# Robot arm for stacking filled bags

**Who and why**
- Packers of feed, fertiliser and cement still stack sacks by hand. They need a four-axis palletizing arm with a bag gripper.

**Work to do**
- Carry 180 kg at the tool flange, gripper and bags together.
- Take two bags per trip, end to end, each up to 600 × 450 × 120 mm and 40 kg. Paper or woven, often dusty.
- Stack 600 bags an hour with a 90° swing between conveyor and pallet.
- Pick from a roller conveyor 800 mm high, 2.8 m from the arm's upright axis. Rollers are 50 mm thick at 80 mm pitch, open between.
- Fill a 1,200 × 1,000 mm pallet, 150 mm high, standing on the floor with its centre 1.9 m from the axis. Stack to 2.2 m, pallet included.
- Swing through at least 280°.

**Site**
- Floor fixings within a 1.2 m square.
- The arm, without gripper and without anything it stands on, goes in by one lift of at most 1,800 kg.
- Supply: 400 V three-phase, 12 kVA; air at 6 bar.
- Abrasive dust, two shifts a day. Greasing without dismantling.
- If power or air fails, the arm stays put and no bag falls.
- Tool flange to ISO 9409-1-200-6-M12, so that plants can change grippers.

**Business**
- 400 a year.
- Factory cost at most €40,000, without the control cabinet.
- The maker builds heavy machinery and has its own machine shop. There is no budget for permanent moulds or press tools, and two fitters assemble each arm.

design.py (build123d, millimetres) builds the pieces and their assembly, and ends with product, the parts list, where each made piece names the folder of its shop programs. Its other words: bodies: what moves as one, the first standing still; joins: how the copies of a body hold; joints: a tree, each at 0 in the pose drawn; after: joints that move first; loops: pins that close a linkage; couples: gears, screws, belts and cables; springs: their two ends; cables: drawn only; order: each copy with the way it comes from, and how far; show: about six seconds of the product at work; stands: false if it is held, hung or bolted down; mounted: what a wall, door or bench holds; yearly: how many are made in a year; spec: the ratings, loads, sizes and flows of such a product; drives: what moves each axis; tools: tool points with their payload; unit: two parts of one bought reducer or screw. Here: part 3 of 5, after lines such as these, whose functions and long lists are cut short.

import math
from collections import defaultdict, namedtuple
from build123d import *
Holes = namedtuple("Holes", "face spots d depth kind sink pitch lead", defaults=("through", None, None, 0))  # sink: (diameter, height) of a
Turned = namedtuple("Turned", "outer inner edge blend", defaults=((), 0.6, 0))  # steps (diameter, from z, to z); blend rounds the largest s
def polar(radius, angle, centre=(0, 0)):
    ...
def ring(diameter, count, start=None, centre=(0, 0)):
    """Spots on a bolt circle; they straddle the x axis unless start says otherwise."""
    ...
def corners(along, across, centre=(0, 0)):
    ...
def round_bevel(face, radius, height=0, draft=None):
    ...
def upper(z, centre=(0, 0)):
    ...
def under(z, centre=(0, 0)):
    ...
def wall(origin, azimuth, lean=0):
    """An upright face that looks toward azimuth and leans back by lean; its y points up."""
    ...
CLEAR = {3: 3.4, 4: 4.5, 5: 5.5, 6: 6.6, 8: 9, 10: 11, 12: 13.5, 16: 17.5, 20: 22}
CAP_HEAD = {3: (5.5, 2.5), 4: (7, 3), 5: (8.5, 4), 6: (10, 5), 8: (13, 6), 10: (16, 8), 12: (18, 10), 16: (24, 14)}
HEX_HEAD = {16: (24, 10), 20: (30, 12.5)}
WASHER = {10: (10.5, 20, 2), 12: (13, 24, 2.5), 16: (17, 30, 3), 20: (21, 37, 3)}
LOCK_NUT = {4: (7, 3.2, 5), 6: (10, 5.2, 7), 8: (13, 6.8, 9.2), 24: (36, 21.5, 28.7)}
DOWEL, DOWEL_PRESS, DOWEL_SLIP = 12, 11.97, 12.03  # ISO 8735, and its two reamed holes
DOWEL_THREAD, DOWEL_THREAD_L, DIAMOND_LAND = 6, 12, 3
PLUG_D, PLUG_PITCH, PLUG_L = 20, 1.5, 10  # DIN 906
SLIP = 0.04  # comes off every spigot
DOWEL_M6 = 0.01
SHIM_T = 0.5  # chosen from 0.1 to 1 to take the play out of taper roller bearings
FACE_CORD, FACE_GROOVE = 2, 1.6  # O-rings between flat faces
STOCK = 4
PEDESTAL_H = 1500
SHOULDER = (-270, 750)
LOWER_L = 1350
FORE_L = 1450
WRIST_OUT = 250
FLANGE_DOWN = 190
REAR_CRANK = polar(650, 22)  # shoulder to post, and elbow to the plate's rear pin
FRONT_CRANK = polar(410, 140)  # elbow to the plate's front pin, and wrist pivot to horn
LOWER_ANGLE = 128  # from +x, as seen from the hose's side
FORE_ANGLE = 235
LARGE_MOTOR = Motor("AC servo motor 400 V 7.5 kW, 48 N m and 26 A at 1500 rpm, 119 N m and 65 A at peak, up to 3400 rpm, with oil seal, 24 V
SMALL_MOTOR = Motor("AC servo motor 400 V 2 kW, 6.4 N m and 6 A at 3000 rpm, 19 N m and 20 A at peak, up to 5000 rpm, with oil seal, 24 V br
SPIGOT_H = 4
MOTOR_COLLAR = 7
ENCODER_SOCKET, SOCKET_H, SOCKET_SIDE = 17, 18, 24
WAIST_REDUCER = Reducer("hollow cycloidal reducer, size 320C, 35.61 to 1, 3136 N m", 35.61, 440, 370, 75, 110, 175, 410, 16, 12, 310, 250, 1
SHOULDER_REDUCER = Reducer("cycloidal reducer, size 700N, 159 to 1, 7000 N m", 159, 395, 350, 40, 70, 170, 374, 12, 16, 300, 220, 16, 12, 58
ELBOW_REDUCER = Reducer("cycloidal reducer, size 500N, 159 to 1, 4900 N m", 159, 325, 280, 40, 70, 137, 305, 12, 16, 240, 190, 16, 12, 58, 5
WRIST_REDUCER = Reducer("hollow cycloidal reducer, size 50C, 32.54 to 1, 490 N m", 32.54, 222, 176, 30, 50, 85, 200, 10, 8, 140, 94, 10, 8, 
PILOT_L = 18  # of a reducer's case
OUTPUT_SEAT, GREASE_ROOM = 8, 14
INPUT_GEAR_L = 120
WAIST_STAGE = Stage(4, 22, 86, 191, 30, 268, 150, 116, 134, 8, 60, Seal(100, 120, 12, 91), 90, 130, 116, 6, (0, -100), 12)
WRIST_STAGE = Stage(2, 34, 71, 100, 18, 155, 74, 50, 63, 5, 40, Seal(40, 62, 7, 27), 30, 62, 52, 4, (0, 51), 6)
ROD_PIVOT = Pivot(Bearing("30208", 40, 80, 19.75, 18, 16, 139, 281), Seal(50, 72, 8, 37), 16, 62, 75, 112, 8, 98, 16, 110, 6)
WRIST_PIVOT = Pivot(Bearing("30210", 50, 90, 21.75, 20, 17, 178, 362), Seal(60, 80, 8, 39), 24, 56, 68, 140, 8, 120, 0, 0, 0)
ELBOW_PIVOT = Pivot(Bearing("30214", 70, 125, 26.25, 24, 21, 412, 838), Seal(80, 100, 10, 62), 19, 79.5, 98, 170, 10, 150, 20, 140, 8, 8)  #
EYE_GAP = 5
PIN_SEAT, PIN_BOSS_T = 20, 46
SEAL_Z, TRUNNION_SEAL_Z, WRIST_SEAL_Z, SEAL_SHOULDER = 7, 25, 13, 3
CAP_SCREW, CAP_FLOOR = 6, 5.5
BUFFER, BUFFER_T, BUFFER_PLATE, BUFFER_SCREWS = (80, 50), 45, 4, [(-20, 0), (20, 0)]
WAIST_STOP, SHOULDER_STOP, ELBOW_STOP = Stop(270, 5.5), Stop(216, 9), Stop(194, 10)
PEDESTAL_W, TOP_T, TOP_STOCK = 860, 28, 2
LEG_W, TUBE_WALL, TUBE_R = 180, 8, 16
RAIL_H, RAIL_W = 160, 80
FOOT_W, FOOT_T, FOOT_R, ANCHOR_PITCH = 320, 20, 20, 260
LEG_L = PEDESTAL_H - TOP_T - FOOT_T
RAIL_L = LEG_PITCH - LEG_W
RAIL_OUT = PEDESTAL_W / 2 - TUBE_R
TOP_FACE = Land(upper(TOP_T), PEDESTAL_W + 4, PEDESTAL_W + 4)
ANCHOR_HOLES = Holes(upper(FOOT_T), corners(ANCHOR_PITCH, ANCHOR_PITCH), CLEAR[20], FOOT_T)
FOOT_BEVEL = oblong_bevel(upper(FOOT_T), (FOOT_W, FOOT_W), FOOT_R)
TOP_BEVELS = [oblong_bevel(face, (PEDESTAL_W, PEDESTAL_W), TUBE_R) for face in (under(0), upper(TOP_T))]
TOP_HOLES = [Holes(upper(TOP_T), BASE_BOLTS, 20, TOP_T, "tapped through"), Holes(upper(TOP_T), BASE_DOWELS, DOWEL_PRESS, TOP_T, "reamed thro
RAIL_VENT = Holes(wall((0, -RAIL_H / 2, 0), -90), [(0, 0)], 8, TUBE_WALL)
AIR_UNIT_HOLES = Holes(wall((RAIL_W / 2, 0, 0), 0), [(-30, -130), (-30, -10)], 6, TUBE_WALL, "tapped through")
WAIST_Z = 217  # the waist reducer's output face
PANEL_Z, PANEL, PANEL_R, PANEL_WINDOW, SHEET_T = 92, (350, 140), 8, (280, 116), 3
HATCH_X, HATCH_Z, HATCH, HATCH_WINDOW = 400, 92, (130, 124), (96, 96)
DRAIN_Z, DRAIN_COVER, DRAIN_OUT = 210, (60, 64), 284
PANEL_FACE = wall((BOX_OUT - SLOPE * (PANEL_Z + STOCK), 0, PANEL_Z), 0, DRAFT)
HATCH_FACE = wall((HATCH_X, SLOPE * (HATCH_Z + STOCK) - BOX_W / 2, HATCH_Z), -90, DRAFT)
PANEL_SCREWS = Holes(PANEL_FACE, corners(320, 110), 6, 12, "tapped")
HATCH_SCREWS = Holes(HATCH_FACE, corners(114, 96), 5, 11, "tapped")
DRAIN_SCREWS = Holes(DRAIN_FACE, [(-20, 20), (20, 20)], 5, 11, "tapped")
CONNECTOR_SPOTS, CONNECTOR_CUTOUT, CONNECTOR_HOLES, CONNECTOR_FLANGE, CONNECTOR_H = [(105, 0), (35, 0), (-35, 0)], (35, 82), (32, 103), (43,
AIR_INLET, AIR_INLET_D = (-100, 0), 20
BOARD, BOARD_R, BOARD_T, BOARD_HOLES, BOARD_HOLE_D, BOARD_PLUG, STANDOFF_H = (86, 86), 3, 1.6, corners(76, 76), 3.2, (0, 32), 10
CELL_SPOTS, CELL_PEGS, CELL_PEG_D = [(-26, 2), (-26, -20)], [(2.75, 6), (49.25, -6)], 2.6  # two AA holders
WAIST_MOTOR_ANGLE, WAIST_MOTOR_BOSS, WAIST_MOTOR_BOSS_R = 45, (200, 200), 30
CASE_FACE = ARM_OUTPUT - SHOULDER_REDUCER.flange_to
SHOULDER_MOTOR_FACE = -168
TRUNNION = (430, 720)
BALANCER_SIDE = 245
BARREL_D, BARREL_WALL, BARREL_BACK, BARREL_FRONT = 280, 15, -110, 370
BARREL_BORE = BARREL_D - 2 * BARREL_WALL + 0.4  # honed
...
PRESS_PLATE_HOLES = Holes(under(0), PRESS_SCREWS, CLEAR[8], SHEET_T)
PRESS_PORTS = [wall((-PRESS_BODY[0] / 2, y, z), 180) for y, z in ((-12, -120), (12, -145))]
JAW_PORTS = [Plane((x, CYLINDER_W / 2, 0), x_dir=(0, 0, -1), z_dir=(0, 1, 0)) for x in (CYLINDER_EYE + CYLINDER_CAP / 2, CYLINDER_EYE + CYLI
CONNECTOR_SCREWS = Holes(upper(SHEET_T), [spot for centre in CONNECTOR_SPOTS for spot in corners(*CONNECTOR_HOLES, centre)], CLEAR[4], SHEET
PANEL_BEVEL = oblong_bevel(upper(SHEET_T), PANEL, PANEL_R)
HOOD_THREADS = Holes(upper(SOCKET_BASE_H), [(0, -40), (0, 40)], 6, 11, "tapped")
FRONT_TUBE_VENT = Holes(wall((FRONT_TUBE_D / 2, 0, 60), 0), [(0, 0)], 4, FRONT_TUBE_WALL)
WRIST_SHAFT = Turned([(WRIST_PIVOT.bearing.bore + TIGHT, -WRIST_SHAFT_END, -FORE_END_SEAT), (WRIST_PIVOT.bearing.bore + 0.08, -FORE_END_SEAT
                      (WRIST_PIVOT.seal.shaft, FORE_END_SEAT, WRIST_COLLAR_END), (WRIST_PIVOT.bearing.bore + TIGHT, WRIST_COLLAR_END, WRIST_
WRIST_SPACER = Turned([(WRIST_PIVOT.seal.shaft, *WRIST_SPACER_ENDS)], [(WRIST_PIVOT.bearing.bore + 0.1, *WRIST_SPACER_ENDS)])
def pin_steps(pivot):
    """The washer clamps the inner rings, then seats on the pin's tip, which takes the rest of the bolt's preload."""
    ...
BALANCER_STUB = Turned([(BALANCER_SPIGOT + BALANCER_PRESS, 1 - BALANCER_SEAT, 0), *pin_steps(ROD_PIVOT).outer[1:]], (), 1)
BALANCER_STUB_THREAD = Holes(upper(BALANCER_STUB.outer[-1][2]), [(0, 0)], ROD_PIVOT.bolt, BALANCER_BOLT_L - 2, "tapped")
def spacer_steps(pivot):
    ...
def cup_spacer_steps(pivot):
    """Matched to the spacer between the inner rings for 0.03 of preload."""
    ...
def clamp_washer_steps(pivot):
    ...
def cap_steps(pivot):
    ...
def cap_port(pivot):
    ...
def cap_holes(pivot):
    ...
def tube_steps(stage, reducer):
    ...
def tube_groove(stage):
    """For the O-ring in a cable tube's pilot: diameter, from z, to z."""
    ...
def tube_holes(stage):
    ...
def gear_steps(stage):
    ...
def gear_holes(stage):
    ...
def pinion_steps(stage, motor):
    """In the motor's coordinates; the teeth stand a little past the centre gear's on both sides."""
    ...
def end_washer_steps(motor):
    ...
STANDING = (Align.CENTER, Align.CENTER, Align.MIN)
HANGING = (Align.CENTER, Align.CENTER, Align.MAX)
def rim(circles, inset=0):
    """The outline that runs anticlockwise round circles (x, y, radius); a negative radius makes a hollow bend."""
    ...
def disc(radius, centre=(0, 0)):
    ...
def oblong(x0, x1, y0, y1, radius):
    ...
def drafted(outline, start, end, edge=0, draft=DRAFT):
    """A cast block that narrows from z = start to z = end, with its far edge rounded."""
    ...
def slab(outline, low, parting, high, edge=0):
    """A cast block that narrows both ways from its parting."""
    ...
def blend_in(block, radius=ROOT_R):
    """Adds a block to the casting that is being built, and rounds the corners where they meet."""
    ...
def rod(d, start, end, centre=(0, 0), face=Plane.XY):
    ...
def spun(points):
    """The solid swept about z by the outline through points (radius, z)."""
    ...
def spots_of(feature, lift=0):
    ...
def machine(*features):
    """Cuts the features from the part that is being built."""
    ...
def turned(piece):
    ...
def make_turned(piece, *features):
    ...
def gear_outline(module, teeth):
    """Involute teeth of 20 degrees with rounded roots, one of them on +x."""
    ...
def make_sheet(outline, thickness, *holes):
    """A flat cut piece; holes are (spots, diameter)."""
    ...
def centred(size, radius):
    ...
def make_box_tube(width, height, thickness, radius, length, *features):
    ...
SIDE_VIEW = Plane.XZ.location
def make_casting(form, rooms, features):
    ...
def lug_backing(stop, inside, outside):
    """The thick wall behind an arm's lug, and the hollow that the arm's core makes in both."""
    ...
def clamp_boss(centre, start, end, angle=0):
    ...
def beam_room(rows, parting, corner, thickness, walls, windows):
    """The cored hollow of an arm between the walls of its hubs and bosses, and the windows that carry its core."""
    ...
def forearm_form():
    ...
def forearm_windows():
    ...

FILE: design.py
def forearm_rooms():
    with BuildPart() as chamber:
        add(rod(ELBOW_REDUCER.pilot - 2 * STOCK, ELBOW_MOTOR_FACE + 33, CASE_FACE + STOCK))
        add(rod(106, ELBOW_MOTOR_FACE - STOCK, FORE_MID))
    backing, hollow = lug_backing(ELBOW_STOP, FORE_MID - 10, ELBOW_LUG[2])
    ribs = [Solid.extrude(Pos(*spot, -150) * centred(FORE_RIB, 5), (0, 0, 300)) for spot in FORE_RIBS]
    walls = [rod(2 * HOUSING_R - 4, -150, 150), rod(2 * FORE_END_R - 14, -150, 150, WRIST_AT), backing, *ribs]
    half = [(40, 32), (WRIST_PIVOT.bearing.bore / 2 - STOCK, 32), (WRIST_PIVOT.bearing.bore / 2 - STOCK, FORE_END_SEAT + STOCK), (FORE_END_RECESS / 2 - STOCK, FORE_END_SEAT + STOCK), (FORE_END_RECESS / 2 - STOCK, FORE_END_FACE + STOCK), (0, FORE_END_FACE + STOCK)]
    end = Pos(*WRIST_AT) * spun([(r, -z) for r, z in half[::-1]] + half)
    return [chamber.part, beam_room(FORE_NECK_ROWS + FORE_ROWS[len(FORE_NECK_ROWS) :], FORE_CORE_MID, FORE_CORNER, FORE_WALL, walls, [*forearm_windows(), hollow]), end]


def make_forearm():
    return make_casting(forearm_form(), forearm_rooms(), FORE_FEATURES)


def elbow_plate_form():
    with BuildPart() as plate:
        add(slab(rim(ELBOW_PLATE_RIM), PLATE_INNER + STOCK, PLATE_MID, PLATE_OUTER - STOCK, 6))
        add(drafted(rim(ELBOW_PLATE_RIM, PLATE_RIB), PLATE_OUTER - STOCK, PLATE_MID + 6, 6, 5), mode=Mode.SUBTRACT)
        add(slab(disc(PLATE_HUB_R), COVER_FACE + EYE_GAP - STOCK, PLATE_MID, PLATE_HUB_FACE.origin.Z + STOCK))
        add(drafted(disc(PLATE_BOSS_R, REAR_CRANK), PLATE_MID, PLATE_OUTER + STOCK))
        add(slab(disc(PLATE_BOSS_R, FRONT_CRANK), PLATE_INNER - STOCK, PLATE_MID, PLATE_OUTER - STOCK))
        add(clamp_boss(PLATE_CLAMP, PLATE_MID, PLATE_OUTER + STOCK, PLATE_CLAMP_ANGLE))
    return plate.part


def make_elbow_plate():
    return make_casting(elbow_plate_form(), [], ELBOW_PLATE_FEATURES)


def bowed(depth, half_angle):
    """A slot along the rear rod's bow."""
    with BuildSketch(mode=Mode.PRIVATE) as slot:
        SlotArc(Edge.make_three_point_arc(*(polar(ROD_ARC_R, turn - 90, ROD_ARC_CENTRE) for turn in (-half_angle, 0, half_angle))), depth)
    return slot.sketch_local.face()


def rear_rod_form():
    with BuildPart() as link:
        add(slab(bowed(ROD_DEPTH, 32), -ROD_WIDTH / 2, 0, ROD_WIDTH / 2, 10))
        for side in (1, -1):
            add(drafted(bowed(ROD_DEPTH - 44, 26), side * ROD_WIDTH / 2, side * ROD_WEB / 2, 8, 10), mode=Mode.SUBTRACT)
        for end in ((0, 0), ELBOW_AT):
            blend_in(slab(disc(ROD_EYE_R, end), -EYE_W / 2 - STOCK, 0, EYE_W / 2 + STOCK))
    return link.part


def make_rear_rod():
    return make_casting(rear_rod_form(), [], REAR_ROD_FEATURES)


def balancer_eye_form():
    with BuildPart() as eye:
        add(slab(disc(EYE_R), -EYE_W / 2 - STOCK, 0, EYE_W / 2 + STOCK))
        blend_in(slab(oblong(20, EYE_NECK + 3, -27, 27, 6), -EYE_NECK_W / 2, 0, EYE_NECK_W / 2, 4))
    return eye.part


def make_balancer_eye():
    return make_casting(balancer_eye_form(), [], BALANCER_EYE_FEATURES)


def wrist_cheeks():
    cheeks = []
    for side, outline in ((1, HORN_RIM), (-1, WRIST_RIM[::-1])):
        with BuildPart() as cheek:
            add(drafted(rim(outline), side * CHEEK_IN, side * (CHEEK_IN + CHEEK_T), 8))
            blend_in(drafted(disc(WRIST_BOSS_R), side * CHEEK_IN, side * (WRIST_SIDE + STOCK)), 3)
            if side > 0:
                blend_in(drafted(disc(HORN_BOSS_R, FRONT_CRANK), CHEEK_IN, WRIST_SIDE + STOCK), 3)
                add(drafted(disc(26, FRONT_CRANK), CHEEK_IN, WRIST_SIDE - PIN_BOSS_T, 4, 10), mode=Mode.SUBTRACT)
        cheeks.append(cheek.part)
    return cheeks


def wrist_gearbox():
    with BuildPart() as gearbox:
        with BuildSketch(WRIST_CASE_FACE.offset(STOCK)):
            with Locations(((WRIST_FRONT + WRIST_BACK) / 2 + WRIST_OUT, 0)):
                Rectangle(WRIST_BACK - WRIST_FRONT, 2 * CHEEK_IN)
            with Locations((-centre_distance(WRIST_STAGE), 0)):
                Circle(WRIST_NOSE_R)
        extrude(amount=WRIST_REDUCER.flange_to - WRIST_STAGE.motor_z - 2 * STOCK)
        add(rod(WRIST_REDUCER.pilot - 2 * STOCK, 0, 100, face=WRIST_ROOF_FACE), mode=Mode.SUBTRACT)  # gear chamber
        extrude(WRIST_ROOF_FACE * oblong(WRIST_FRONT + WRIST_OUT + WRIST_WALL, WRIST_BACK + WRIST_OUT - WRIST_WALL, 4 - CHEEK_IN, CHEEK_IN - 4, 12), WRIST_ROOM_H, WRIST_ROOF_FACE.z_dir, mode=Mode.SUBTRACT)
        add(rod(2 * (WRIST_NOSE_R - WRIST_WALL), 0, WRIST_ROOM_H, (-centre_distance(WRIST_STAGE), 0), WRIST_ROOF_FACE), mode=Mode.SUBTRACT)
        add(rod(WRIST_STAGE.seal.shaft + 6, -50, 10, face=WRIST_ROOF_FACE), mode=Mode.SUBTRACT)
        add(rod(80, 10, -SMALL_MOTOR.shaft_length - 16, face=WRIST_MOTOR_FACE), mode=Mode.SUBTRACT)
    return gearbox.part


def wrist_form():
    with BuildPart() as housing:
        add(wrist_gearbox())
        add(wrist_cheeks())
    return housing.part


def make_wrist_housing():
    return make_casting(wrist_form(), [], WRIST_FEATURES)


# Pedestal

def pedestal_foot_blank():
    return make_sheet(centred((FOOT_W, FOOT_W), FOOT_R), FOOT_T, ([(0, 0)], CLEAR[20]))


def make_pedestal_foot():
    return make_plate(pedestal_foot_blank(), FOOT_BEVEL, ANCHOR_HOLES)


def make_pedestal_leg():
    return make_box_tube(LEG_W, LEG_W, TUBE_WALL, TUBE_R, LEG_L)


def make_pedestal_rail():
    return make_box_tube(RAIL_W, RAIL_H, TUBE_WALL, TUBE_R, RAIL_L, RAIL_VENT)


def make_rear_rail():
    return make_box_tube(RAIL_W, RAIL_H, TUBE_WALL, TUBE_R, RAIL_L, RAIL_VENT, AIR_UNIT_HOLES)


def top_plate_blank():
    return make_sheet(centred((PEDESTAL_W, PEDESTAL_W), TUBE_R), TOP_T + TOP_STOCK)


def make_top_plate():
    return make_plate(top_plate_blank(), TOP_FACE, *TOP_BEVELS, *TOP_HOLES)


# Covers and board

def connector_panel_blank():
    with BuildPart() as panel:
        with BuildSketch():
            RectangleRounded(*PANEL, PANEL_R)
            with Locations(*PANEL_SCREWS.spots):
                Circle(CLEAR[6] / 2, mode=Mode.SUBTRACT)
            with Locations(*CONNECTOR_SPOTS):
                RectangleRounded(*CONNECTOR_CUTOUT, 2, mode=Mode.SUBTRACT)
            with Locations(*CONNECTOR_SCREWS.spots):
                Circle(CONNECTOR_SCREWS.d / 2, mode=Mode.SUBTRACT)
            with Locations(AIR_INLET):
                Circle(AIR_INLET_D / 2 + 0.25, mode=Mode.SUBTRACT)
        extrude(amount=SHEET_T)
    return panel.part


def make_connector_panel():
    return make_plate(connector_panel_blank(), PANEL_BEVEL)


def make_battery_cover():
    return make_sheet(centred(HATCH, 6), SHEET_T, (HATCH_SCREWS.spots, CLEAR[5]), (BOARD_HOLES, CLEAR[3]))


def make_drain_cover():
    return make_sheet(centred(DRAIN_COVER, 4), SHEET_T, (DRAIN_SCREWS.spots, CLEAR[5]))


def make_arm_cover():
    return make_sheet(disc(WINDOW_COVER_D / 2), SHEET_T, (WINDOW_SCREWS, CLEAR[5]))


def make_wrist_cover():
    return make_sheet(centred(MESH_COVER, 6), SHEET_T, (MESH_COVER_SCREWS.spots, CLEAR[5]))


def make_battery_board():
    return make_sheet(centred(BOARD, BOARD_R), BOARD_T, (BOARD_HOLES, BOARD_HOLE_D), ([(x + u, y + v) for x, y in CELL_SPOTS for u, v in CELL_PEGS], CELL_PEG_D))


# Gear stages of waist and wrist

def make_centre_gear(stage):
    with BuildPart() as gear:
        revolve(turned(gear_steps(stage)), Axis.Z)
        extrude(Pos(0, 0, -1) * gear_outline(stage.module, stage.gear_teeth), stage.width + 2, (0, 0, 1), mode=Mode.INTERSECT)
        machine(gear_holes(stage))
    return gear.part


def keyway(motor, start, end):
    """The keyway in a hub on the motor's shaft, DIN 6885."""
    return Solid.make_box(motor.shaft / 2 + motor.keyway_hub, motor.key[0], end - start, upper(start, (0, -motor.key[0] / 2)))


def make_pinion(stage, motor):
    steps = pinion_steps(stage, motor)
    with BuildPart() as pinion:
        revolve(turned(steps), Axis.Z)
        extrude(gear_outline(stage.module, stage.pinion_teeth), motor.shaft_length + 2, (0, 0, -1), mode=Mode.INTERSECT)
        add(keyway(motor, -motor.shaft_length - 2, 0), mode=Mode.SUBTRACT)
    return pinion.part


def make_waist_gear():
    return make_centre_gear(WAIST_STAGE)


def make_waist_pinion():
    return make_pinion(WAIST_STAGE, LARGE_MOTOR)


def make_waist_pinion_washer():
    return make_turned(end_washer_steps(LARGE_MOTOR))


def make_cable_tube(stage, reducer):
    root, low, high = tube_groove(stage)
    with BuildPart() as tube:
        revolve(turned(tube_steps(stage, reducer)), Axis.Z)
        with BuildSketch(upper(low)):
            Circle(reducer.bore / 2)
            Circle(root / 2, mode=Mode.SUBTRACT)
        extrude(amount=high - low, mode=Mode.SUBTRACT)
        machine(tube_holes(stage))
    return tube.part


def make_waist_cable_tube():
    return make_cable_tube(WAIST_STAGE, WAIST_REDUCER)


def make_wrist_gear():
    return make_centre_gear(WRIST_STAGE)


def make_wrist_pinion():
    return make_pinion(WRIST_STAGE, SMALL_MOTOR)


def make_wrist_pinion_washer():
    return make_turned(end_washer_steps(SMALL_MOTOR))


def make_wrist_cable_tube():
    return make_cable_tube(WRIST_STAGE, WRIST_REDUCER)


# Pivots

def make_rod_pin():
    return make_turned(pin_steps(ROD_PIVOT))


def make_balancer_pin():
    return make_turned(BALANCER_STUB, BALANCER_STUB_THREAD)


def make_rod_spacer():
    return make_turned(spacer_steps(ROD_PIVOT))


def make_rod_washer():
    return make_turned(clamp_washer_steps(ROD_PIVOT))


def make_rod_cap():
    return make_turned(cap_steps(ROD_PIVOT), cap_holes(ROD_PIVOT), cap_port(ROD_PIVOT))


def make_elbow_pin():
    return make_turned(pin_steps(ELBOW_PIVOT))


def make_elbow_spacer():
    return make_turned(spacer_steps(ELBOW_PIVOT))

def make_elbow_cup_spacer():
    return make_turned(cup_spacer_steps(ELBOW_PIVOT))


def make_elbow_washer():
    return make_turned(clamp_washer_steps(ELBOW_PIVOT))


def make_elbow_cap():
    return make_turned(cap_steps(ELBOW_PIVOT), cap_holes(ELBOW_PIVOT), cap_port(ELBOW_PIVOT))


def make_head_cover():
    return make_turned(HEAD_COVER, *HEAD_COVER_FEATURES)


def make_wrist_shaft():
    return make_turned(WRIST_SHAFT)


def make_wrist_spacer():
    return make_turned(WRIST_SPACER)


def make_wrist_cap():
    return make_turned(cap_steps(WRIST_PIVOT), cap_holes(WRIST_PIVOT), cap_port(WRIST_PIVOT))


def make_front_rod_eye():
    with BuildPart() as eye:
        revolve(turned(FRONT_EYE), Axis.Z)
        split(bisect_by=Plane.YZ.offset(EYE_FLAT), keep=Keep.BOTTOM)
        machine(*FRONT_EYE_FEATURES)
    return eye.part


def make_front_rod_tube():
    with BuildPart() as tube:
        with BuildSketch():
            Circle(FRONT_TUBE_D / 2)
            Circle(FRONT_TUBE_D / 2 - FRONT_TUBE_WALL, mode=Mode.SUBTRACT)
        extrude(amount=FORE_L - 2 * EYE_FLAT)
        machine(FRONT_TUBE_VENT)
    return tube.part


# Balancer

def make_balancer_barrel():
    with BuildPart() as barrel:
        with BuildSketch(upper(BARREL_BACK)):
            Circle(BARREL_D / 2)
            Circle(BARREL_BORE / 2, mode=Mode.SUBTRACT)
        extrude(amount=BARREL_FRONT - BARREL_BACK)
        machine(*BARREL_HOLES, round_bevel(upper(BARREL_FRONT), BARREL_D / 2))
    return barrel.part


def make_barrel_head():
    return make_turned(BARREL_HEAD)


def barrel_lid_blank():
    return make_sheet(disc(LID_R), LID_T)


def make_barrel_lid():
    return make_plate(barrel_lid_blank(), *LID_HOLES, *LID_BEVELS)


def make_trunnion():
    return make_turned(TRUNNION_STUB)


def make_piston():
    return make_turned(PISTON, *PISTON_FEATURES)


def make_piston_rod():
    with BuildPart() as piston_rod:
        revolve(turned(PISTON_ROD), Axis.Z)
        for z in (-THREAD_RELIEF[1], PISTON_ROD_L):
            with BuildSketch(upper(z)):
                Circle(ROD_THREAD / 2 + 1)
                Circle(THREAD_RELIEF[0] / 2, mode=Mode.SUBTRACT)
            extrude(amount=THREAD_RELIEF[1], mode=Mode.SUBTRACT)
    return piston_rod.part


def make_spring(name):
    outside, wire, *_ = SPRINGS[name]
    return make_sleeve(outside, outside - 2 * wire, SPRING_FITTED[name])


def make_outer_spring():
    return make_spring("Outer spring")


def make_middle_spring():
    return make_spring("Middle spring")


def make_inner_spring():
    return make_spring("Inner spring")


# Tool flange and gripper

def make_tool_flange():
    return make_turned(TOOL_FLANGE, *TOOL_FLANGE_HOLES)


def make_centring_ring():
    return make_turned(CENTRING_RING)


def make_plate(blank, *features):
    with BuildPart() as plate:
        add(blank)
        machine(*features)
    return plate.part


def adapter_blank():
    return make_sheet(centred(ADAPTER, ADAPTER_R), ALU_T, ([(0, 0)], ADAPTER_FEATURES[0].rough))


def make_adapter_plate():
    return make_plate(adapter_blank(), *ADAPTER_FEATURES)


def make_spine():
    return make_box_tube(BEAM, BEAM, BEAM_WALL, BEAM_R, 2 * END_BEAM_X - BEAM, SPINE_VENT)


def make_end_beam():
    return make_box_tube(BEAM, BEAM, BEAM_WALL, BEAM_R, END_BEAM_L)


def bearing_pad_blank():
    return make_sheet(centred(BLOCK_PAD, 6), ALU_T)


def make_bearing_pad():
    return make_plate(bearing_pad_blank(), BLOCK_PAD_HOLES)


def cylinder_lug_blank():
    top, end = -ALU_T - BEAM, CYLINDER_LUG_L / 2 - CYLINDER_LUG_R
    root, edge = (top - depth for depth in CYLINDER_LUG_DEPTHS)
    throat = (CYLINDER_ANCHOR[0] + CYLINDER_LUG_R + CYLINDER_LUG_BLEND, root - CYLINDER_LUG_BLEND, -CYLINDER_LUG_BLEND)
    ends = [(end, edge + CYLINDER_LUG_R), (end, top + CYLINDER_LUG_R), (-end, top + CYLINDER_LUG_R), (-end, edge + CYLINDER_LUG_R), CYLINDER_ANCHOR]
    with BuildPart() as lug:
        with BuildSketch():
            add(rim([throat, *((*spot, CYLINDER_LUG_R) for spot in ends)]))
        extrude(amount=ALU_T)
        split(bisect_by=Plane.XZ.offset(-top))
    return lug.part


def make_cylinder_lug():
    return make_plate(cylinder_lug_blank(), LUG_HOLE)


def bridge_blank():
    return make_sheet(centred(PRESS_BRIDGE, BRIDGE_R), PRESS_BRIDGE[2], (PRESS_SCREWS, CLEAR[8]))


def make_bridge():
    return make_plate(bridge_blank(), *BRIDGE_BEVELS)


def make_hold_down_plate():
    with BuildPart() as plate:
        with BuildSketch(Plane.YZ):
            Rectangle(PRESS_PLATE[1], SHEET_T, align=(Align.CENTER, Align.MIN))
            with BuildLine():
                centre = (PRESS_PLATE[1] / 2, SHEET_T + PRESS_BEND_R)
                inner = CenterArc(centre, PRESS_BEND_R, -90, PRESS_LIP_ANGLE)
                outer = CenterArc(centre, PRESS_BEND_R + SHEET_T, -90, PRESS_LIP_ANGLE)
                lip = Vector(polar(PRESS_LIP, PRESS_LIP_ANGLE))
                Polyline(inner @ 1, inner @ 1 + lip, outer @ 1 + lip, outer @ 1)
                Line(inner @ 0, outer @ 0)
            make_face()
            mirror(about=Plane.YZ)
        extrude(amount=PRESS_PLATE[0] / 2, both=True)
        machine(PRESS_PLATE_HOLES)
    return plate.part


def make_jaw_shaft():
    with BuildPart() as shaft:
        with BuildSketch(Plane.XZ):
            Polygon((0, -JAW_SHAFT_L / 2), *JAW_SHAFT_PROFILE, (0, JAW_SHAFT_L / 2), align=None)
        revolve(axis=Axis.Z)
        machine(JAW_SHAFT_HOLES)
    return shaft.part


def jaw_lever_blank():
    with BuildPart() as lever:
        with BuildSketch():
            add(rim([(0, 0, LEVER_HUB / 2), (*LEVER_PIN, 22), (6 - FORK_OUT, BAR_H - BAR_DOWN, 5), (LEVER_HUB / 2 - 5, BAR_H - BAR_DOWN, 5)]))
            with Locations((0, BAR_H / 2 - BAR_DOWN)):
                RectangleRounded(2 * FORK_OUT, 2 * BAR_H, 4)
            with Locations((0, -BAR_DOWN - 5)):
                Rectangle(BAR_W + 0.3, BAR_H + 10, mode=Mode.SUBTRACT)
        extrude(amount=ALU_T)
    return lever.part


def make_jaw_lever():
    return make_plate(jaw_lever_blank(), *LEVER_HOLES)


def make_jaw_bar():
    with BuildPart() as bar:
        Box(BAR_W, BAR_H, BAR_L)
        machine(*JAW_BAR_HOLES)
    return bar.part


def make_tine():
    with BuildPart() as tine:
        with BuildLine() as path:
            shank = Line((0, 0), (0, -TINE_SHANK))
            knee = JernArc(shank @ 1, shank % 1, TINE_R, -TINE_BEND)
            Line(knee @ 1, knee @ 1 + knee % 1 * TINE_TOE)
        with BuildSketch(Plane.XZ):
            Circle(TINE_D / 2)
        sweep(path=path.wire())
        chamfer([face.edge() for face in tine.faces().filter_by(GeomType.PLANE)], TINE_CHAMFER)
        machine(TINE_THREAD)
    return tine.part


# Standard parts

def hexagon(across_flats, start, end):
    return Solid.extrude(Face(Wire.make_polygon([(*polar(across_flats / math.sqrt(3), 60 * k), start) for k in range(6)])), (0, 0, end - start))


def make_sleeve(outside, bore, length):
    return make_turned(Turned([(outside, 0, length)], [(bore, 0, length)], 0))


def make_screw(d, length):
    head, key = CAP_HEAD[d]
    with BuildPart() as screw:
        revolve(turned(Turned([(d, -length, 0), (head, 0, d)], (), 0)), Axis.Z)
        add(hexagon(key, 0.45 * d, d), mode=Mode.SUBTRACT)
    return screw.part


def make_bolt(d, length):
    with BuildPart() as bolt:
        Cylinder(d / 2, length, align=HANGING)
        add(hexagon(HEX_HEAD[d][0], 0, HEX_HEAD[d][1]))
    return bolt.part


def make_washer(d):
    bore, outside, thickness = WASHER[d]
    return make_sleeve(outside, bore, thickness)


def make_lock_nut(d):
    across_flats, height, overall = LOCK_NUT[d]
    with BuildPart() as nut:
        add(hexagon(across_flats, 0, height))
        Cylinder(0.46 * across_flats, overall, align=STANDING)
        Cylinder(d / 2, overall, align=STANDING, mode=Mode.SUBTRACT)
    return nut.part


def make_shoulder_screw():
    with BuildPart() as screw:
        revolve(turned(Turned([(12, -18, 0), (SWIVEL_PIN - SLIP, 0, SHOULDER_SCREW_L), (24, SHOULDER_SCREW_L, SHOULDER_SCREW_L + 11)], (), 0)), Axis.Z)
        add(hexagon(8, SHOULDER_SCREW_L + 5, SHOULDER_SCREW_L + 11), mode=Mode.SUBTRACT)
    return screw.part


def make_set_screw():
    with BuildPart() as screw:
        Cylinder(3, 6, align=HANGING)
        add(hexagon(3, -2.3, 0), mode=Mode.SUBTRACT)
    return screw.part


def make_spring_pin():
    """As squeezed into its hole."""
    return make_sleeve(8, 5, LEVER_HUB)


def make_standoff():
    with BuildPart() as standoff:
        add(hexagon(5.5, 0, STANDOFF_H))
        add(rod(3, 0, STANDOFF_H), mode=Mode.SUBTRACT)
    return standoff.part


def pulling_thread(length):
    return Holes(upper(length), [(0, 0)], DOWEL_THREAD, DOWEL_THREAD_L, "tapped")


def make_dowel(length):
    return make_turned(Turned([(DOWEL + DOWEL_M6, 0, length)], (), 1), pulling_thread(length))


def make_diamond_pin(length):
    """Relieved along x above the pedestal, so that it locates only across the line to the round pin."""
    with BuildPart() as pin:
        revolve(turned(Turned([(DOWEL + DOWEL_M6, 0, length)], (), 1)), Axis.Z)
        with BuildSketch(upper(TOP_T - 2)):
            Circle(DOWEL)
            Polygon(*((side * x, side * y) for side in (1, -1) for x, y in ((DIAMOND_LAND / 2, -DOWEL / 2 - 0.1), (DOWEL / 2 - 1, 0), (DIAMOND_LAND / 2, DOWEL / 2 + 0.1))), align=None, mode=Mode.SUBTRACT)
        extrude(amount=length, mode=Mode.SUBTRACT)
    return pin.part


def make_key(motor):
    with BuildPart() as key:
        with BuildSketch():
            SlotOverall(motor.key[2], motor.key[0])
        extrude(amount=motor.key[1])
    return key.part


def make_grease_nipple():
    with BuildPart() as nipple:
        revolve(turned(Turned([(10, -5.5, 0), (5, 0, 6.5), (6.5, 6.5, 10.5)])), Axis.Z)
        add(hexagon(11, 0, 3))
    return nipple.part


def make_drain_plug():
    with BuildPart() as plug:
        revolve(turned(Turned([(10, -6, 2)])), Axis.Z)
        add(hexagon(5, -2, 2), mode=Mode.SUBTRACT)
    return plug.part


def make_large_plug():
    with BuildPart() as plug:
        revolve(turned(Turned([(PLUG_D, -PLUG_L, 0)])), Axis.Z)
        add(hexagon(10, -PLUG_L / 2, 0), mode=Mode.SUBTRACT)
    return plug.part


def make_grommet(hole):
    return make_turned(Turned([(hole + 1, -GROMMET_L, 0), (hole + 2 * GROMMET_RIM, 0, GROMMET_RIM_T)], [(GROMMET_BORE, -GROMMET_L, GROMMET_RIM_T)], 1))


def raceway(bearing, z):
    """Radius of a taper roller bearing's outer raceway, z from the outer ring's back."""
    return bearing.od / 2 - 0.18 * (bearing.od - bearing.bore) + z / 4


def make_outer_ring(bearing):
    with BuildPart() as cup:
        add(spun([(raceway(bearing, 0), 0), (bearing.od / 2 - 1.5, 0), (bearing.od / 2, 1.5), (bearing.od / 2, bearing.outer_width), (raceway(bearing, bearing.outer_width), bearing.outer_width)]))
    return cup.part


def make_inner_ring(bearing):
    """The inner ring with its set of rollers."""
    r, front, back = bearing.bore / 2, bearing.width - bearing.inner_width, bearing.width
    with BuildPart() as cone:
        add(spun([(r, front + 1), (r + 1, front), (r + 5.5, front), (r + 5.5, front + 2), (raceway(bearing, front + 2) - SLIP, front + 2), (raceway(bearing, back - 4) - SLIP, back - 4), (r + 10, back - 2), (r + 10, back), (r + 1.5, back), (r, back - 1.5)]))
    return cone.part


def make_seal(seal):
    r, outside, w = seal.shaft / 2, (seal.od + 0.3) / 2, seal.width
    with BuildPart() as lip_seal:
        add(spun([(r + 2, 0), (outside, 0), (outside, w), (outside - 2.5, w), (outside - 2.5, 2.5), (r + 3, 2.5), (r + 3, w - 0.5), (r + 1.5, w - 0.5), (r, 0.75 * w), (r, 0.65 * w)]))
    return lip_seal.part


def make_o_ring(bore, cord):
    with BuildPart() as torus:
        Torus((bore + cord) / 2, cord / 2)
    return torus.part


def make_shim(pivot):
    return make_sleeve(pivot.bearing.od - 0.2, cup_abutment(pivot), SHIM_T)


def make_cable_clip(d):
    """Its screw is the z axis, and the bundle runs along y."""
    with BuildPart() as clip:
        with BuildSketch(Plane.XZ):
            with Locations((CLIP_W / 2, 0)):
                Rectangle(CLIP_W / 2 - clip_centre(d)[0], CLIP_FOOT_T, align=(Align.MAX, Align.MIN))
            with Locations(clip_centre(d)):
                Circle(d / 2 + CLIP_WALL)
                Circle(d / 2, mode=Mode.SUBTRACT)
        extrude(amount=CLIP_W / 2, both=True)
        machine(Holes(upper(CLIP_FOOT_T), [(0, 0)], 6.4, CLIP_FOOT_T))
    return clip.part


def clip_centre(d):
    return (-d / 2 - 9, d / 2 + CLIP_WALL)


def make_ring_terminal():
    with BuildPart() as terminal:
        extrude(rim([(0, 0, 6), (16, 0, 2.5)]), EARTH_LUG_T)
        add(rod(6.7, 13, 26.5, (0, 3.4), Plane.YZ))
        add(rod(6.4, 0, EARTH_LUG_T), mode=Mode.SUBTRACT)
    return terminal.part


def make_earth_stud():
    """Its collar gives the lug bare metal above the paint."""
    with BuildPart() as stud:
        add(rod(6, -EARTH_STUD_IN, EARTH_STUD_H))
        add(hexagon(13, 0, EARTH_COLLAR_H))
    return stud.part


def make_lock_washer():
    return make_sleeve(*LOCK_WASHER)


def make_rod_bush():
    return make_turned(Turned([(BUSH_OD + 0.05, BUSH_FLANGE_T - BUSH_L, 0), (BUSH_FLANGE, 0, BUSH_FLANGE_T)], [(PISTON_ROD_D, BUSH_FLANGE_T - BUSH_L, BUSH_FLANGE_T)]))


def make_stop_pad():
    with BuildPart() as pad:
        extrude(centred(BUFFER, 6), BUFFER_T)
        fillet(pad.edges().group_by(Axis.Z)[-1], 4)
        machine(Holes(upper(BUFFER_PLATE), BUFFER_SCREWS, CLEAR[6], BUFFER_PLATE, sink=(12, BUFFER_T)))
    return pad.part


def make_hose_clamp():
    with BuildPart() as clamp:
        Box(*CLAMP_FOOT, align=STANDING)
        with BuildSketch(Plane.YZ):
            Rectangle(HOSE_D - 10, CLAMP_H, align=(Align.CENTER, Align.MIN))
            with Locations((0, CLAMP_H)):
                Circle(HOSE_D / 2 + 8)
                Circle(HOSE_D / 2, mode=Mode.SUBTRACT)
        extrude(amount=CLAMP_FOOT[0] / 2, both=True)
        machine(Holes(upper(CLAMP_FOOT[2]), CLAMP_SCREWS, CLEAR[6], CLAMP_FOOT[2]))
    return clamp.part


def make_harness_socket():
    with BuildPart() as socket:
        extrude(centred(CONNECTOR_FLANGE, 4), 5)
        extrude(centred((43, 93), 6), SOCKET_BASE_H)
        extrude(centred((CONNECTOR_CUTOUT[0] - 1, CONNECTOR_CUTOUT[1] - 4), 3), -14)
        extrude(upper(SOCKET_BASE_H) * centred((CONNECTOR_CUTOUT[0], 60.4), 3), -16, mode=Mode.SUBTRACT)
        machine(Holes(upper(5), corners(*CONNECTOR_HOLES), CLEAR[4], 5), HOOD_THREADS)
    return socket.part


def make_harness_plug():
    with BuildPart() as hood:
        extrude(centred((43, 93), 6), HOOD_EAR_H)
        extrude(centred((CONNECTOR_CUTOUT[0] - 0.4, 60), 3), -15)
        with BuildSketch(upper(HOOD_EAR_H)):
            RectangleRounded(43, 68, 6)
        with BuildSketch(upper(70)):
            RectangleRounded(43, 50, 6)
        loft()
        add(hexagon(36, 70, 80))
        add(rod(34, 80, CONNECTOR_H - SOCKET_BASE_H))
        machine(Holes(upper(HOOD_EAR_H), HOOD_THREADS.spots, CLEAR[6], HOOD_EAR_H))
    return hood.part


def make_air_inlet():
    with BuildPart() as union:
        add(hexagon(24, 0, 8))
        add(rod(AIR_INLET_D, -24, 20))
        add(rod(AIR_HOSE_D + 0.2, -24, 20), mode=Mode.SUBTRACT)
    return union.part


def make_thin_nut(d, height):
    with BuildPart() as nut:
        add(hexagon(24, 0, height))
        add(rod(d, 0, height), mode=Mode.SUBTRACT)
    return nut.part


def make_air_unit():
    """Filter, regulator and lubricator on a wall bracket; y is up."""
    with BuildPart() as unit:
        Box(140, 40, 3, align=STANDING)
        Box(100, 40, 60, align=STANDING)
        for x, d, low, high in ((-25, 40, -130, 0), (25, 40, -110, 0), (-25, 34, 0, 60), (25, 20, 0, 40)):
            add(rod(d, -high, -low, (x, 34), Plane.XZ))
        add(rod(40, 60, 78, (-25, 0)))
        machine(Holes(upper(3), [(-60, 0), (60, 0)], CLEAR[6], 3))
    return unit.part


# Servo motors: the flange's face is z = 0, the shaft points to -z, the sockets to +x

def motor_levels(motor):
    """Where the winding begins and ends, and where the brake ends."""
    return tuple(round(share * motor.length) for share in (0.12, 0.64, 0.82))


def motor_section(motor):
    """Square, with its corners hollowed for the screws."""
    return centred((motor.square, motor.square), 14).cut(*(disc(round(0.22 * motor.square), corner) for corner in corners(motor.square, motor.square))).face()


def motor_sockets(motor):
    """Faces of the power socket and of the encoder socket."""
    _, winding_end, brake_end = motor_levels(motor)
    return wall((motor.square / 2 + SOCKET_H, SOCKET_SIDE, winding_end - motor.socket / 2 - 6), 0), wall((motor.square / 2 + SOCKET_H, -SOCKET_SIDE / 2, (brake_end + motor.length) // 2), 0)


def key_place(motor):
    return Plane((motor.shaft / 2 - motor.keyway_shaft, 0, -(motor.shaft_length + MOTOR_COLLAR) / 2), x_dir=(0, 0, 1), z_dir=(1, 0, 0)).location


def shaft_thread(motor):
    return Holes(under(-motor.shaft_length), [(0, 0)], motor.end_screw, 2.5 * motor.end_screw, "tapped")


def make_stator(motor):
    winding_start, winding_end, _ = motor_levels(motor)
    with BuildPart() as stator:
        extrude(centred((motor.square, motor.square), 14), motor.flange_t)
        extrude(motor_section(motor), winding_end)
        add(rod(motor.spigot - SLIP, -SPIGOT_H, 0))
        add(rod(motor.socket, -SOCKET_H - 6, 0, face=motor_sockets(motor)[0]))
        add(rod(motor.square / 2 + 1, winding_start, winding_end - 16), mode=Mode.SUBTRACT)
        add(rod(motor.shaft + 10 + SLIP, -SPIGOT_H, winding_end), mode=Mode.SUBTRACT)
        machine(Holes(upper(motor.flange_t), ring(motor.circle, 4), CLEAR[motor.screw], motor.flange_t))
    return stator.part


def make_rotor(motor):
    winding_start, winding_end, brake_end = motor_levels(motor)
    steps = [(motor.shaft, -motor.shaft_length, -MOTOR_COLLAR), (motor.shaft + 10, -MOTOR_COLLAR, winding_start + 0.1), (motor.square / 2, winding_start + 0.1, winding_end - 16.1), (motor.shaft + 10, winding_end - 16.1, brake_end - 2), (10, brake_end - 2, brake_end + 15)]
    with BuildPart() as rotor:
        revolve(turned(Turned(steps, (), 0)), Axis.Z)
        add(key_place(motor) * make_key(motor), mode=Mode.SUBTRACT)
        machine(shaft_thread(motor))
    return rotor.part


def make_brake(motor):
    _, winding_end, brake_end = motor_levels(motor)
    with BuildPart() as brake:
        extrude(upper(winding_end) * motor_section(motor), brake_end - winding_end)
        chamfer(brake.edges().filter_by(Plane.XY), 1.5)
        add(rod(motor.shaft + 11, winding_end, brake_end), mode=Mode.SUBTRACT)
    return brake.part


def make_encoder(motor):
    brake_end = motor_levels(motor)[2]
    with BuildPart() as encoder:
        add(drafted(disc(0.4 * motor.square), brake_end, motor.length, 6))
        add(rod(ENCODER_SOCKET, -SOCKET_H - 0.2 * motor.square, 0, face=motor_sockets(motor)[1]))
        add(rod(11, brake_end, brake_end + 16), mode=Mode.SUBTRACT)
    return encoder.part


def make_motor_plug(d):
    """A keyed, angled plug; its cable leaves along +x."""
    height, length = PLUGS[d]
    with BuildPart() as plug:
        add(rod(d + 5, -10, height + d / 2 + 3))
        add(rod(d + 1, 0, length, (0, height), Plane.YZ))
        add(rod(d, -10, 0), mode=Mode.SUBTRACT)
    return plug.part


# Cycloidal reducers: z runs from the output face toward the motor

def o_ring_bore(reducer):
    return reducer.pilot - 5


def output_threads(reducer):
    return Holes(under(0), ring(reducer.output_circle, reducer.output_count), reducer.output_screw, reducer.output_screw + 12, "tapped")


def tube_threads(stage):
    return Holes(under(0), ring(stage.tube_circle, 4), stage.tube_screw, 14, "tapped")


def sleeve_threads(stage):
    return Holes(upper(stage.z), ring(stage.circle, 6), stage.screw, 17, "tapped")


def make_reducer_case(reducer):
    body_d, groove = reducer.pilot - 14, reducer.flange_to + 8
    steps = [(body_d, OUTPUT_SEAT + 6, reducer.flange_from), (reducer.od, reducer.flange_from, reducer.flange_to), (reducer.pilot - SLIP, reducer.flange_to, groove), (o_ring_bore(reducer), groove, groove + O_RING_GROOVE),
             (reducer.pilot - SLIP, groove + O_RING_GROOVE, reducer.flange_to + PILOT_L), (body_d, reducer.flange_to + PILOT_L, reducer.length - 6)]
    with BuildPart() as case:
        revolve(turned(Turned(steps, (), 0)), Axis.Z)
        add(rod(reducer.output + SLIP, 0, reducer.length), mode=Mode.SUBTRACT)
        add(rod(reducer.output + 12 + SLIP, reducer.flange_from - 8, reducer.length - 16), mode=Mode.SUBTRACT)  # between the main bearings
        machine(Holes(under(reducer.flange_from), ring(reducer.case_circle, reducer.case_count), CLEAR[reducer.case_screw], reducer.flange_to - reducer.flange_from))
    return case.part


def make_reducer_carrier(reducer, stage=None):
    low, high = reducer.flange_from - 8 + SLIP, reducer.length - 16 - SLIP
    with BuildPart() as carrier:
        revolve(turned(Turned([(reducer.output - SLIP, 0, low), (reducer.output + 12 - SLIP, low, high), (reducer.output - SLIP, high, reducer.length)], [(reducer.bore, 0, reducer.length)], 0)), Axis.Z)
        machine(output_threads(reducer))
        if stage:
            add(rod(stage.sleeve + SLIP, reducer.length - SLEEVE_DEPTH, reducer.length), mode=Mode.SUBTRACT)
            add(rod(stage.sleeve + 20 + SLIP, reducer.length - SLEEVE_DEPTH - SLIP, reducer.length - SLEEVE_DEPTH / 2 + SLIP), mode=Mode.SUBTRACT)  # the sun gear's bearing
            machine(tube_threads(stage), Holes(upper(reducer.length), [stage.drain], stage.drain_d, reducer.length))  # the grease's way between the discs
    return carrier.part


def make_input_sleeve(reducer, stage):
    """The hollow sun gear of a reducer, on which the centre gear sits."""
    low, high = reducer.length - SLEEVE_DEPTH, stage.z + 10
    return make_turned(Turned([(stage.sleeve + 20 - SLIP, low, low + SLEEVE_DEPTH / 2), (stage.sleeve - SLIP, low + SLEEVE_DEPTH / 2, stage.z), (stage.spigot - SLIP, stage.z, high)], [(reducer.bore, low, high)], 0), sleeve_threads(stage))


def make_input_gear():
    """The sun gear of an in-line reducer, in its motor's coordinates."""
    motor = LARGE_MOTOR
    floor = -motor.shaft_length - 1
    with BuildPart() as gear:
        revolve(turned(Turned([(40, -INPUT_GEAR_L, floor - 10), (SHOULDER_REDUCER.bore - 1, floor - 10, -MOTOR_COLLAR)], [(CLEAR[motor.end_screw], -INPUT_GEAR_L, floor), (motor.shaft, floor, -MOTOR_COLLAR)], 0)), Axis.Z)
        add(keyway(motor, floor, 0), mode=Mode.SUBTRACT)
    return gear.part


# Bought parts of the gripper

def make_pillow_block():
    """The shaft runs along z, and the foot's sole is y = BLOCK_H."""
    with BuildPart() as block:
        with Locations((0, BLOCK_H - BLOCK_FOOT[2] / 2)):
            Box(BLOCK_FOOT[0], BLOCK_FOOT[2], BLOCK_FOOT[1])
        fillet(block.edges().filter_by(Axis.Y), 11)
        with BuildSketch():
            Circle(34.5)
            Polygon((34.5, 0), (38, 30), (-38, 30), (-34.5, 0), align=None)
        extrude(amount=13.5, both=True)
        Cylinder(BLOCK_RING_D / 2 + SLIP, 40, mode=Mode.SUBTRACT)
        machine(Holes(wall((0, BLOCK_H, 0), 90), BLOCK_PAD_HOLES.spots, 13, BLOCK_FOOT[2]))
    return block.part


def make_pillow_block_ring():
    return make_turned(Turned([(BLOCK_RING_D, -14.3, 24)], [(JAW_SHAFT_D, -14.3, 24)], 0), BLOCK_GRUB)


def make_air_elbow(face):
    """A speed controller in a cylinder's port; its tube leaves along the face's x."""
    return [rod(16, -1, ELBOW_FITTING_H + 8, face=face), rod(14, 0, ELBOW_FITTING_L, (0, ELBOW_FITTING_H), Plane(face.location * Plane.YZ.location))]


def make_jaw_cylinder():
    """The rear eye's pin is the z axis, and the rod points to +x."""
    with BuildPart() as cylinder:
        extrude(Plane.YZ.offset(CYLINDER_EYE) * centred((CYLINDER_W - 4, CYLINDER_W - 4), 8), CYLINDER_L)
        for x in (CYLINDER_EYE, CYLINDER_EYE + CYLINDER_L - CYLINDER_CAP):
            extrude(Plane.YZ.offset(x) * centred((CYLINDER_W, CYLINDER_W), 6), CYLINDER_CAP)
        add(rod(45, CYLINDER_EYE + CYLINDER_L, CYLINDER_EYE + CYLINDER_L + 27, face=Plane.YZ))
        extrude(rim([(0, 0, 17), (CYLINDER_EYE, 0, 22)]), SWIVEL_W / 2, both=True)
        Cylinder(SWIVEL_PIN / 2, SWIVEL_W, mode=Mode.SUBTRACT)
        add(rod(CYLINDER_BORE, CYLINDER_EYE + CYLINDER_CAP, CYLINDER_EYE + CYLINDER_L - CYLINDER_CAP, face=Plane.YZ), mode=Mode.SUBTRACT)
        add(rod(20.1, CYLINDER_L / 2, CYLINDER_SPAN, face=Plane.YZ), mode=Mode.SUBTRACT)
        for port in JAW_PORTS:
            add(make_air_elbow(port))
    return cylinder.part


def make_jaw_piston():
    """Run right out."""
    front, shoulder = CYLINDER_EYE + CYLINDER_L - CYLINDER_CAP, CYLINDER_SPAN - ROD_END_L - ROD_NUT_H
    with BuildPart() as piston:
        add(rod(CYLINDER_BORE - 0.1, CYLINDER_EYE + CYLINDER_CAP + CYLINDER_STROKE, front, face=Plane.YZ))
        add(rod(20, front, shoulder, face=Plane.YZ))
        add(rod(16, shoulder, shoulder + ROD_NUT_H + ROD_END_THREAD, face=Plane.YZ))
    return piston.part


def make_rod_end():
    with BuildPart() as end:
        Cylinder(21, 15)
        Cylinder(12, SWIVEL_W)
        add(rod(22, -ROD_END_L, -16, face=Plane.YZ))
        Cylinder(SWIVEL_PIN / 2, SWIVEL_W, mode=Mode.SUBTRACT)
        add(rod(16, -ROD_END_L, ROD_END_THREAD + 4 - ROD_END_L, face=Plane.YZ), mode=Mode.SUBTRACT)
    return end.part


def make_guided_cylinder():
    """It hangs from z = 0."""
    with BuildPart() as cylinder:
        extrude(centred(PRESS_BODY, 4), -PRESS_BODY[2])
        for y, d in PRESS_RODS:
            add(rod(d + 0.1, -PRESS_BODY[2], -6, (0, y)), mode=Mode.SUBTRACT)
        add(rod(PRESS_BORE, -6 - PRESS_PISTON_T - PRESS_STROKE, -6), mode=Mode.SUBTRACT)
        machine(PRESS_THREADS)
        for port in PRESS_PORTS:
            add(rod(14, -1, ELBOW_FITTING_L, face=port))
    return cylinder.part


def make_guided_yoke():
    """Drawn in."""
    with BuildPart() as yoke:
        extrude(upper(PRESS_YOKE_Z) * centred((PRESS_BODY[0] - 4, PRESS_BODY[1] - 2), 4), PRESS_YOKE_T)
        for y, d in PRESS_RODS:
            add(rod(d, PRESS_YOKE_Z, -7, (0, y)))
        add(rod(PRESS_BORE - 0.1, -6 - PRESS_PISTON_T, -6))
        machine(YOKE_THREADS)
    return yoke.part


def make_valve_block():
    """Four valves on a manifold with push-in ports; it hangs from z = 0."""
    with BuildPart() as block:
        extrude(centred((VALVE_BLOCK[0], VALVE_BLOCK[1] + 36), 4), -8)
        extrude(centred(VALVE_BLOCK, 3), -VALVE_BLOCK[2])
        for spot in VALVE_OUTLETS + VALVE_INLETS:
            add(rod(14, -VALVE_BLOCK[2] - VALVE_PORT_H, -VALVE_BLOCK[2], spot))
        machine(Holes(upper(0), VALVE_SCREWS, CLEAR[5], 8))
    return block.part


# Where the links stand

FLIP = Rot(180, 0, 0)
BASE = Pos(0, 0, PEDESTAL_H)
TURRET_SIDE = BASE * SIDE_VIEW
SHOULDER_AXIS = TURRET_SIDE * Pos(*SHOULDER)
LOWER_ARM = SHOULDER_AXIS * Rot(0, 0, LOWER_ANGLE)
ELBOW_AXIS = SHOULDER_AXIS * Pos(*polar(LOWER_L, LOWER_ANGLE))
FOREARM = ELBOW_AXIS * Rot(0, 0, FORE_ANGLE)
WRIST = ELBOW_AXIS * Pos(*polar(FORE_L, FORE_ANGLE))
GRIPPER = WRIST * Pos(-WRIST_OUT, -FLANGE_DOWN) * Rot(-90, 0, 0)
BALANCER_ANGLE = math.degrees(math.atan2(BALANCER_EYE[1] - TRUNNION[1], BALANCER_EYE[0] - TRUNNION[0]))

TRUNNION_AXIS = TURRET_SIDE * Pos(*TRUNNION, BALANCER_SIDE)
BALANCER = TRUNNION_AXIS * Rot(0, 0, BALANCER_ANGLE) * Plane.YZ.location
BALANCER_PIVOT = TURRET_SIDE * Pos(*BALANCER_EYE, LOWER_NEAR) * Rot(0, 0, BALANCER_ANGLE + 180)
POST_PIVOT, PLATE_REAR_PIVOT = (axis * Pos(*REAR_CRANK, PLATE_OUTER) * Rot(0, 0, LOWER_ANGLE) for axis in (SHOULDER_AXIS, ELBOW_AXIS))
PLATE_FRONT_PIVOT = ELBOW_AXIS * Pos(*FRONT_CRANK, PLATE_INNER) * Rot(0, 0, FORE_ANGLE) * FLIP
HORN_PIVOT = WRIST * Pos(*FRONT_CRANK, WRIST_SIDE) * Rot(0, 0, FORE_ANGLE + 180)
WAIST_OUTPUT = BASE * Pos(0, 0, WAIST_Z)
WRIST_DRIVE = GRIPPER * Pos(0, 0, TOOL_T)
MOTORS = {
    "waist": (LARGE_MOTOR, "turret", BASE * WAIST_MOTOR_FACE.location * Rot(0, 0, WAIST_MOTOR_ANGLE + 180), -90),
    "shoulder": (LARGE_MOTOR, "turret", SHOULDER_AXIS * Pos(0, 0, SHOULDER_MOTOR_FACE) * FLIP * Rot(0, 0, 90), 180),
    "elbow": (LARGE_MOTOR, "forearm", FOREARM * Pos(0, 0, ELBOW_MOTOR_FACE) * FLIP, 180),
    "wrist": (SMALL_MOTOR, "wrist housing", WRIST * WRIST_MOTOR_FACE.location * Rot(0, 0, 90), 180),
}  # the motor, the body that carries it, its place, and the turn of its plugs
CLAMPS = [("turret", BASE, TURRET_CLAMP_HOLES), *(("lower arm", LOWER_ARM, holes) for holes in LOWER_CLAMP_HOLES), ("elbow plate", ELBOW_AXIS, PLATE_CLAMP_HOLES), ("forearm", FOREARM, FORE_CLAMP_HOLES)]
CLIPS = [("base", BASE, BASE_CLIP, BASE_CLIP_D), ("forearm", FOREARM, FORE_CLIP_HOLE, ARM_CLIP_D), ("wrist housing", WRIST, WRIST_CLIP_HOLE, ARM_CLIP_D)]
EARTH = BASE * EARTH_HOLE.face.offset(EARTH_COLLAR_H).location
PANEL_PLACE, HATCH_PLACE = BASE * PANEL_FACE.location, BASE * HATCH_FACE.location
BOARD_PLACE = HATCH_PLACE * Pos(0, 0, -STANDOFF_H) * FLIP
RAILS = [Rot(0, 0, turn) * Pos(RAIL_OUT - RAIL_W / 2, 0, PEDESTAL_H - TOP_T - RAIL_H / 2) * Rot(90, 0, 0) for turn in (0, 90, 180, 270)]
AIR_UNIT = wall((RAIL_OUT, -sum(v for _, v in AIR_UNIT_HOLES.spots) / 2, PEDESTAL_H - TOP_T - RAIL_H / 2 + AIR_UNIT_HOLES.spots[0][0]), 0).location
JAW_SIDES = {"far": GRIPPER, "near": GRIPPER * Rot(0, 0, 180)}
JAW_HINGE = Plane.YZ.location * Pos(JAW_Y, JAW_Z)
JAW_CYLINDER = Plane.YZ.location * Pos(*CYLINDER_ANCHOR, LEVER_X - SHOULDER_SCREW_L / 2)
PRESS = Pos(PRESS_X, 0, -ALU_T)
VALVES = GRIPPER * Pos(VALVE_X, 0, -ALU_T)

# Assembly: fit() places copies on a body, put() is a step that brings them in along a frame's z

PLACES, BODIES, JOINS, O_RINGS = defaultdict(list), defaultdict(list), [], {}
UP = Location()


def point(place, *offset):
    return [round(v, 3) for v in (place * Pos(*offset or (0, 0, 0))).position]


def way(place, *direction):
    return [round(v, 6) for v in (place * Pos(*direction or (0, 0, 1))).position - place.position]


def fit(piece, body, *places):
    names = [f"{piece}-{len(PLACES[piece]) + k + 1}" for k in range(len(places))]
    PLACES[piece] += places
    BODIES[body] += names
    return names


def put(names, place, travel):
    return {"put": names, "from": way(place), "travel": travel}


def group(name, steps, place, travel):
    return [{"group": name, "steps": steps}, put(["@" + name], place, travel)]


def join(kind, names, others):
    JOINS.extend([name, other, kind] for name in names for other in others)


def screws(body, frame, holes, d, length, grip=0):
    """Cap screws in holes, with their heads grip above the holes' face."""
    return put(fit(f"Screw M{d}x{length}", body, *(frame * spot for spot in spots_of(holes, grip))), frame * holes.face.location, length + 2)


def washered(body, frame, holes, d=16, length=65):
    """Screws on washers that spread their preload over the aluminium."""
    return [put(fit(f"Washer M{d}", body, *(frame * spot for spot in spots_of(holes))), frame * holes.face.location, 20), screws(body, frame, holes, d, length, WASHER[d][2])]


def plugs(body, frame, holes):
    return put(fit("Drain plug", body, *(frame * spot for spot in spots_of(holes))), frame * holes.face.location, 12)


def o_ring(body, place, bore, cord, travel):
    O_RINGS[bore] = cord
    return put(fit(f"O ring {bore}", body, place), place, travel)


def face_ring(body, frame, groove):
    return o_ring(body, frame * groove.face.location * Pos(0, 0, FACE_GROOVE / 2), groove.d - 2 * FACE_CORD, FACE_CORD, 20)


def outlet_ring(body, frame, outlet):
    return o_ring(body, frame * spots_of(outlet, FACE_GROOVE / 2)[0], outlet.sink[0] - 2 * FACE_CORD, FACE_CORD, 20)


def grommet(body, place, hole, host):
    names = fit(f"Grommet {hole}", body, place)
    join("press", names, host)
    return put(names, place, 2 * GROMMET_L)


def dowels(body, places, length, host):
    pins = fit(f"Dowel {DOWEL}x{length}", body, *places)
    join("press", pins, host)
    return put(pins, places[0], length + 2)


def stops(body, frame, flanks):
    return [step for holes in flanks for step in (put(fit("Stop pad", body, frame * holes.face.location), frame * holes.face.location, 10), screws(body, frame, holes, 6, 16, BUFFER_PLATE))]


def clip_steps(k):
    body, frame, hole, d = CLIPS[k]
    return [put(fit(f"Cable clip {d}", body, frame * hole.face.location), frame * hole.face.location, 20), screws(body, frame, hole, 6, 12, CLIP_FOOT_T)]


def cover_steps(body, frame, holes, cover="Arm cover"):
    return [put(fit(cover, body, frame * holes.face.location), frame * holes.face.location, 10), screws(body, frame, holes, 5, 12, SHEET_T)]


def grease_fittings(body, frame, ports):
    """A nipple in every first port and a plug in every second."""
    places = [frame * spots_of(port)[0] for port in ports]
    return [put(fit(("Grease nipple", "Drain plug")[k % 2], body, place), place, 12) for k, place in enumerate(places)]


def bearing(pivot, place, hub, axle, seat):
    """Both rings of a bearing: the inner is pressed onto the copy seat, and the outer slides so that a shim can set it."""
    outer, inner = fit(f"Bearing {pivot.bearing.name} outer ring", hub, place), fit(f"Bearing {pivot.bearing.name} inner ring", axle, place)
    join("press", inner, seat)
    return outer + inner


def lip_seal(seal, body, place, host):
    names = fit(f"Seal {seal.shaft}x{seal.od}", body, place)
    join("press", names, host)
    return names


def pivot_seal(pivot, place, seal_z, hub, host):
    """Its lip points outward, so that new grease from the cap's nipple drives the old out under it."""
    return put(lip_seal(pivot.seal, hub, place * Pos(0, 0, seal_z + pivot.seal.width) * FLIP, host), place, pivot.end)


def closed_end(pivot, place, hub, cap):
    return [put(fit(f"Shim {pivot.bearing.od}", hub, place * Pos(0, 0, cup_ends(pivot)[1])), place, 30), put(fit(cap, hub, place), place, 30), screws(hub, place, cap_holes(pivot), CAP_SCREW, 20),
            *grease_fittings(hub, place, [cap_port(pivot)])]


def pinned(pivot, kind, place, hub, axle, host, cap=None, pin=None):
    """A whole pivot, built into its eye from the cap's side; pin is given where it already stands in its seat."""
    steps = []
    if not pin:
        pin = fit(f"{kind} pin", axle, place)
        steps.append(put(pin, place, pivot.end + PIN_SEAT))
    if pivot.apart:
        first, second = Pos(0, 0, pivot.shoulder + pivot.bearing.width) * FLIP, Pos(0, 0, pivot.back - pivot.bearing.width)
    else:  # face to face, so that a rod which only pulls and pushes doesn't bind
        first, second = Pos(0, 0, pivot.shoulder), Pos(0, 0, pivot.back) * FLIP
    return steps + [
        pivot_seal(pivot, place, SEAL_Z, hub, host),
        put(bearing(pivot, place * first, hub, axle, pin), place, pivot.end),
        put(fit(f"{kind} spacer", axle, place) + (fit(f"{kind} cup spacer", hub, place) if pivot.apart else []), place, pivot.end),
        put(bearing(pivot, place * second, hub, axle, pin), place, pivot.end),
        put(fit(f"{kind} washer", axle, place), place, 30),
        put(fit(f"Bolt M{pivot.bolt}x{pivot.bolt_length}", axle, place * Pos(0, 0, cone_ends(pivot)[1] + pivot.washer_t)), place, pivot.bolt_length + 12),
        *closed_end(pivot, place, hub, cap or f"{kind} cap"),
    ]


def journalled(pivot, place, seal_z, hub, axle, host, seat):
    """Seal and bearing at one end of a shaft."""
    return [
        pivot_seal(pivot, place, seal_z, hub, host),
        put(bearing(pivot, place * Pos(0, 0, pivot.back) * FLIP, hub, axle, seat), place, 50),
    ]
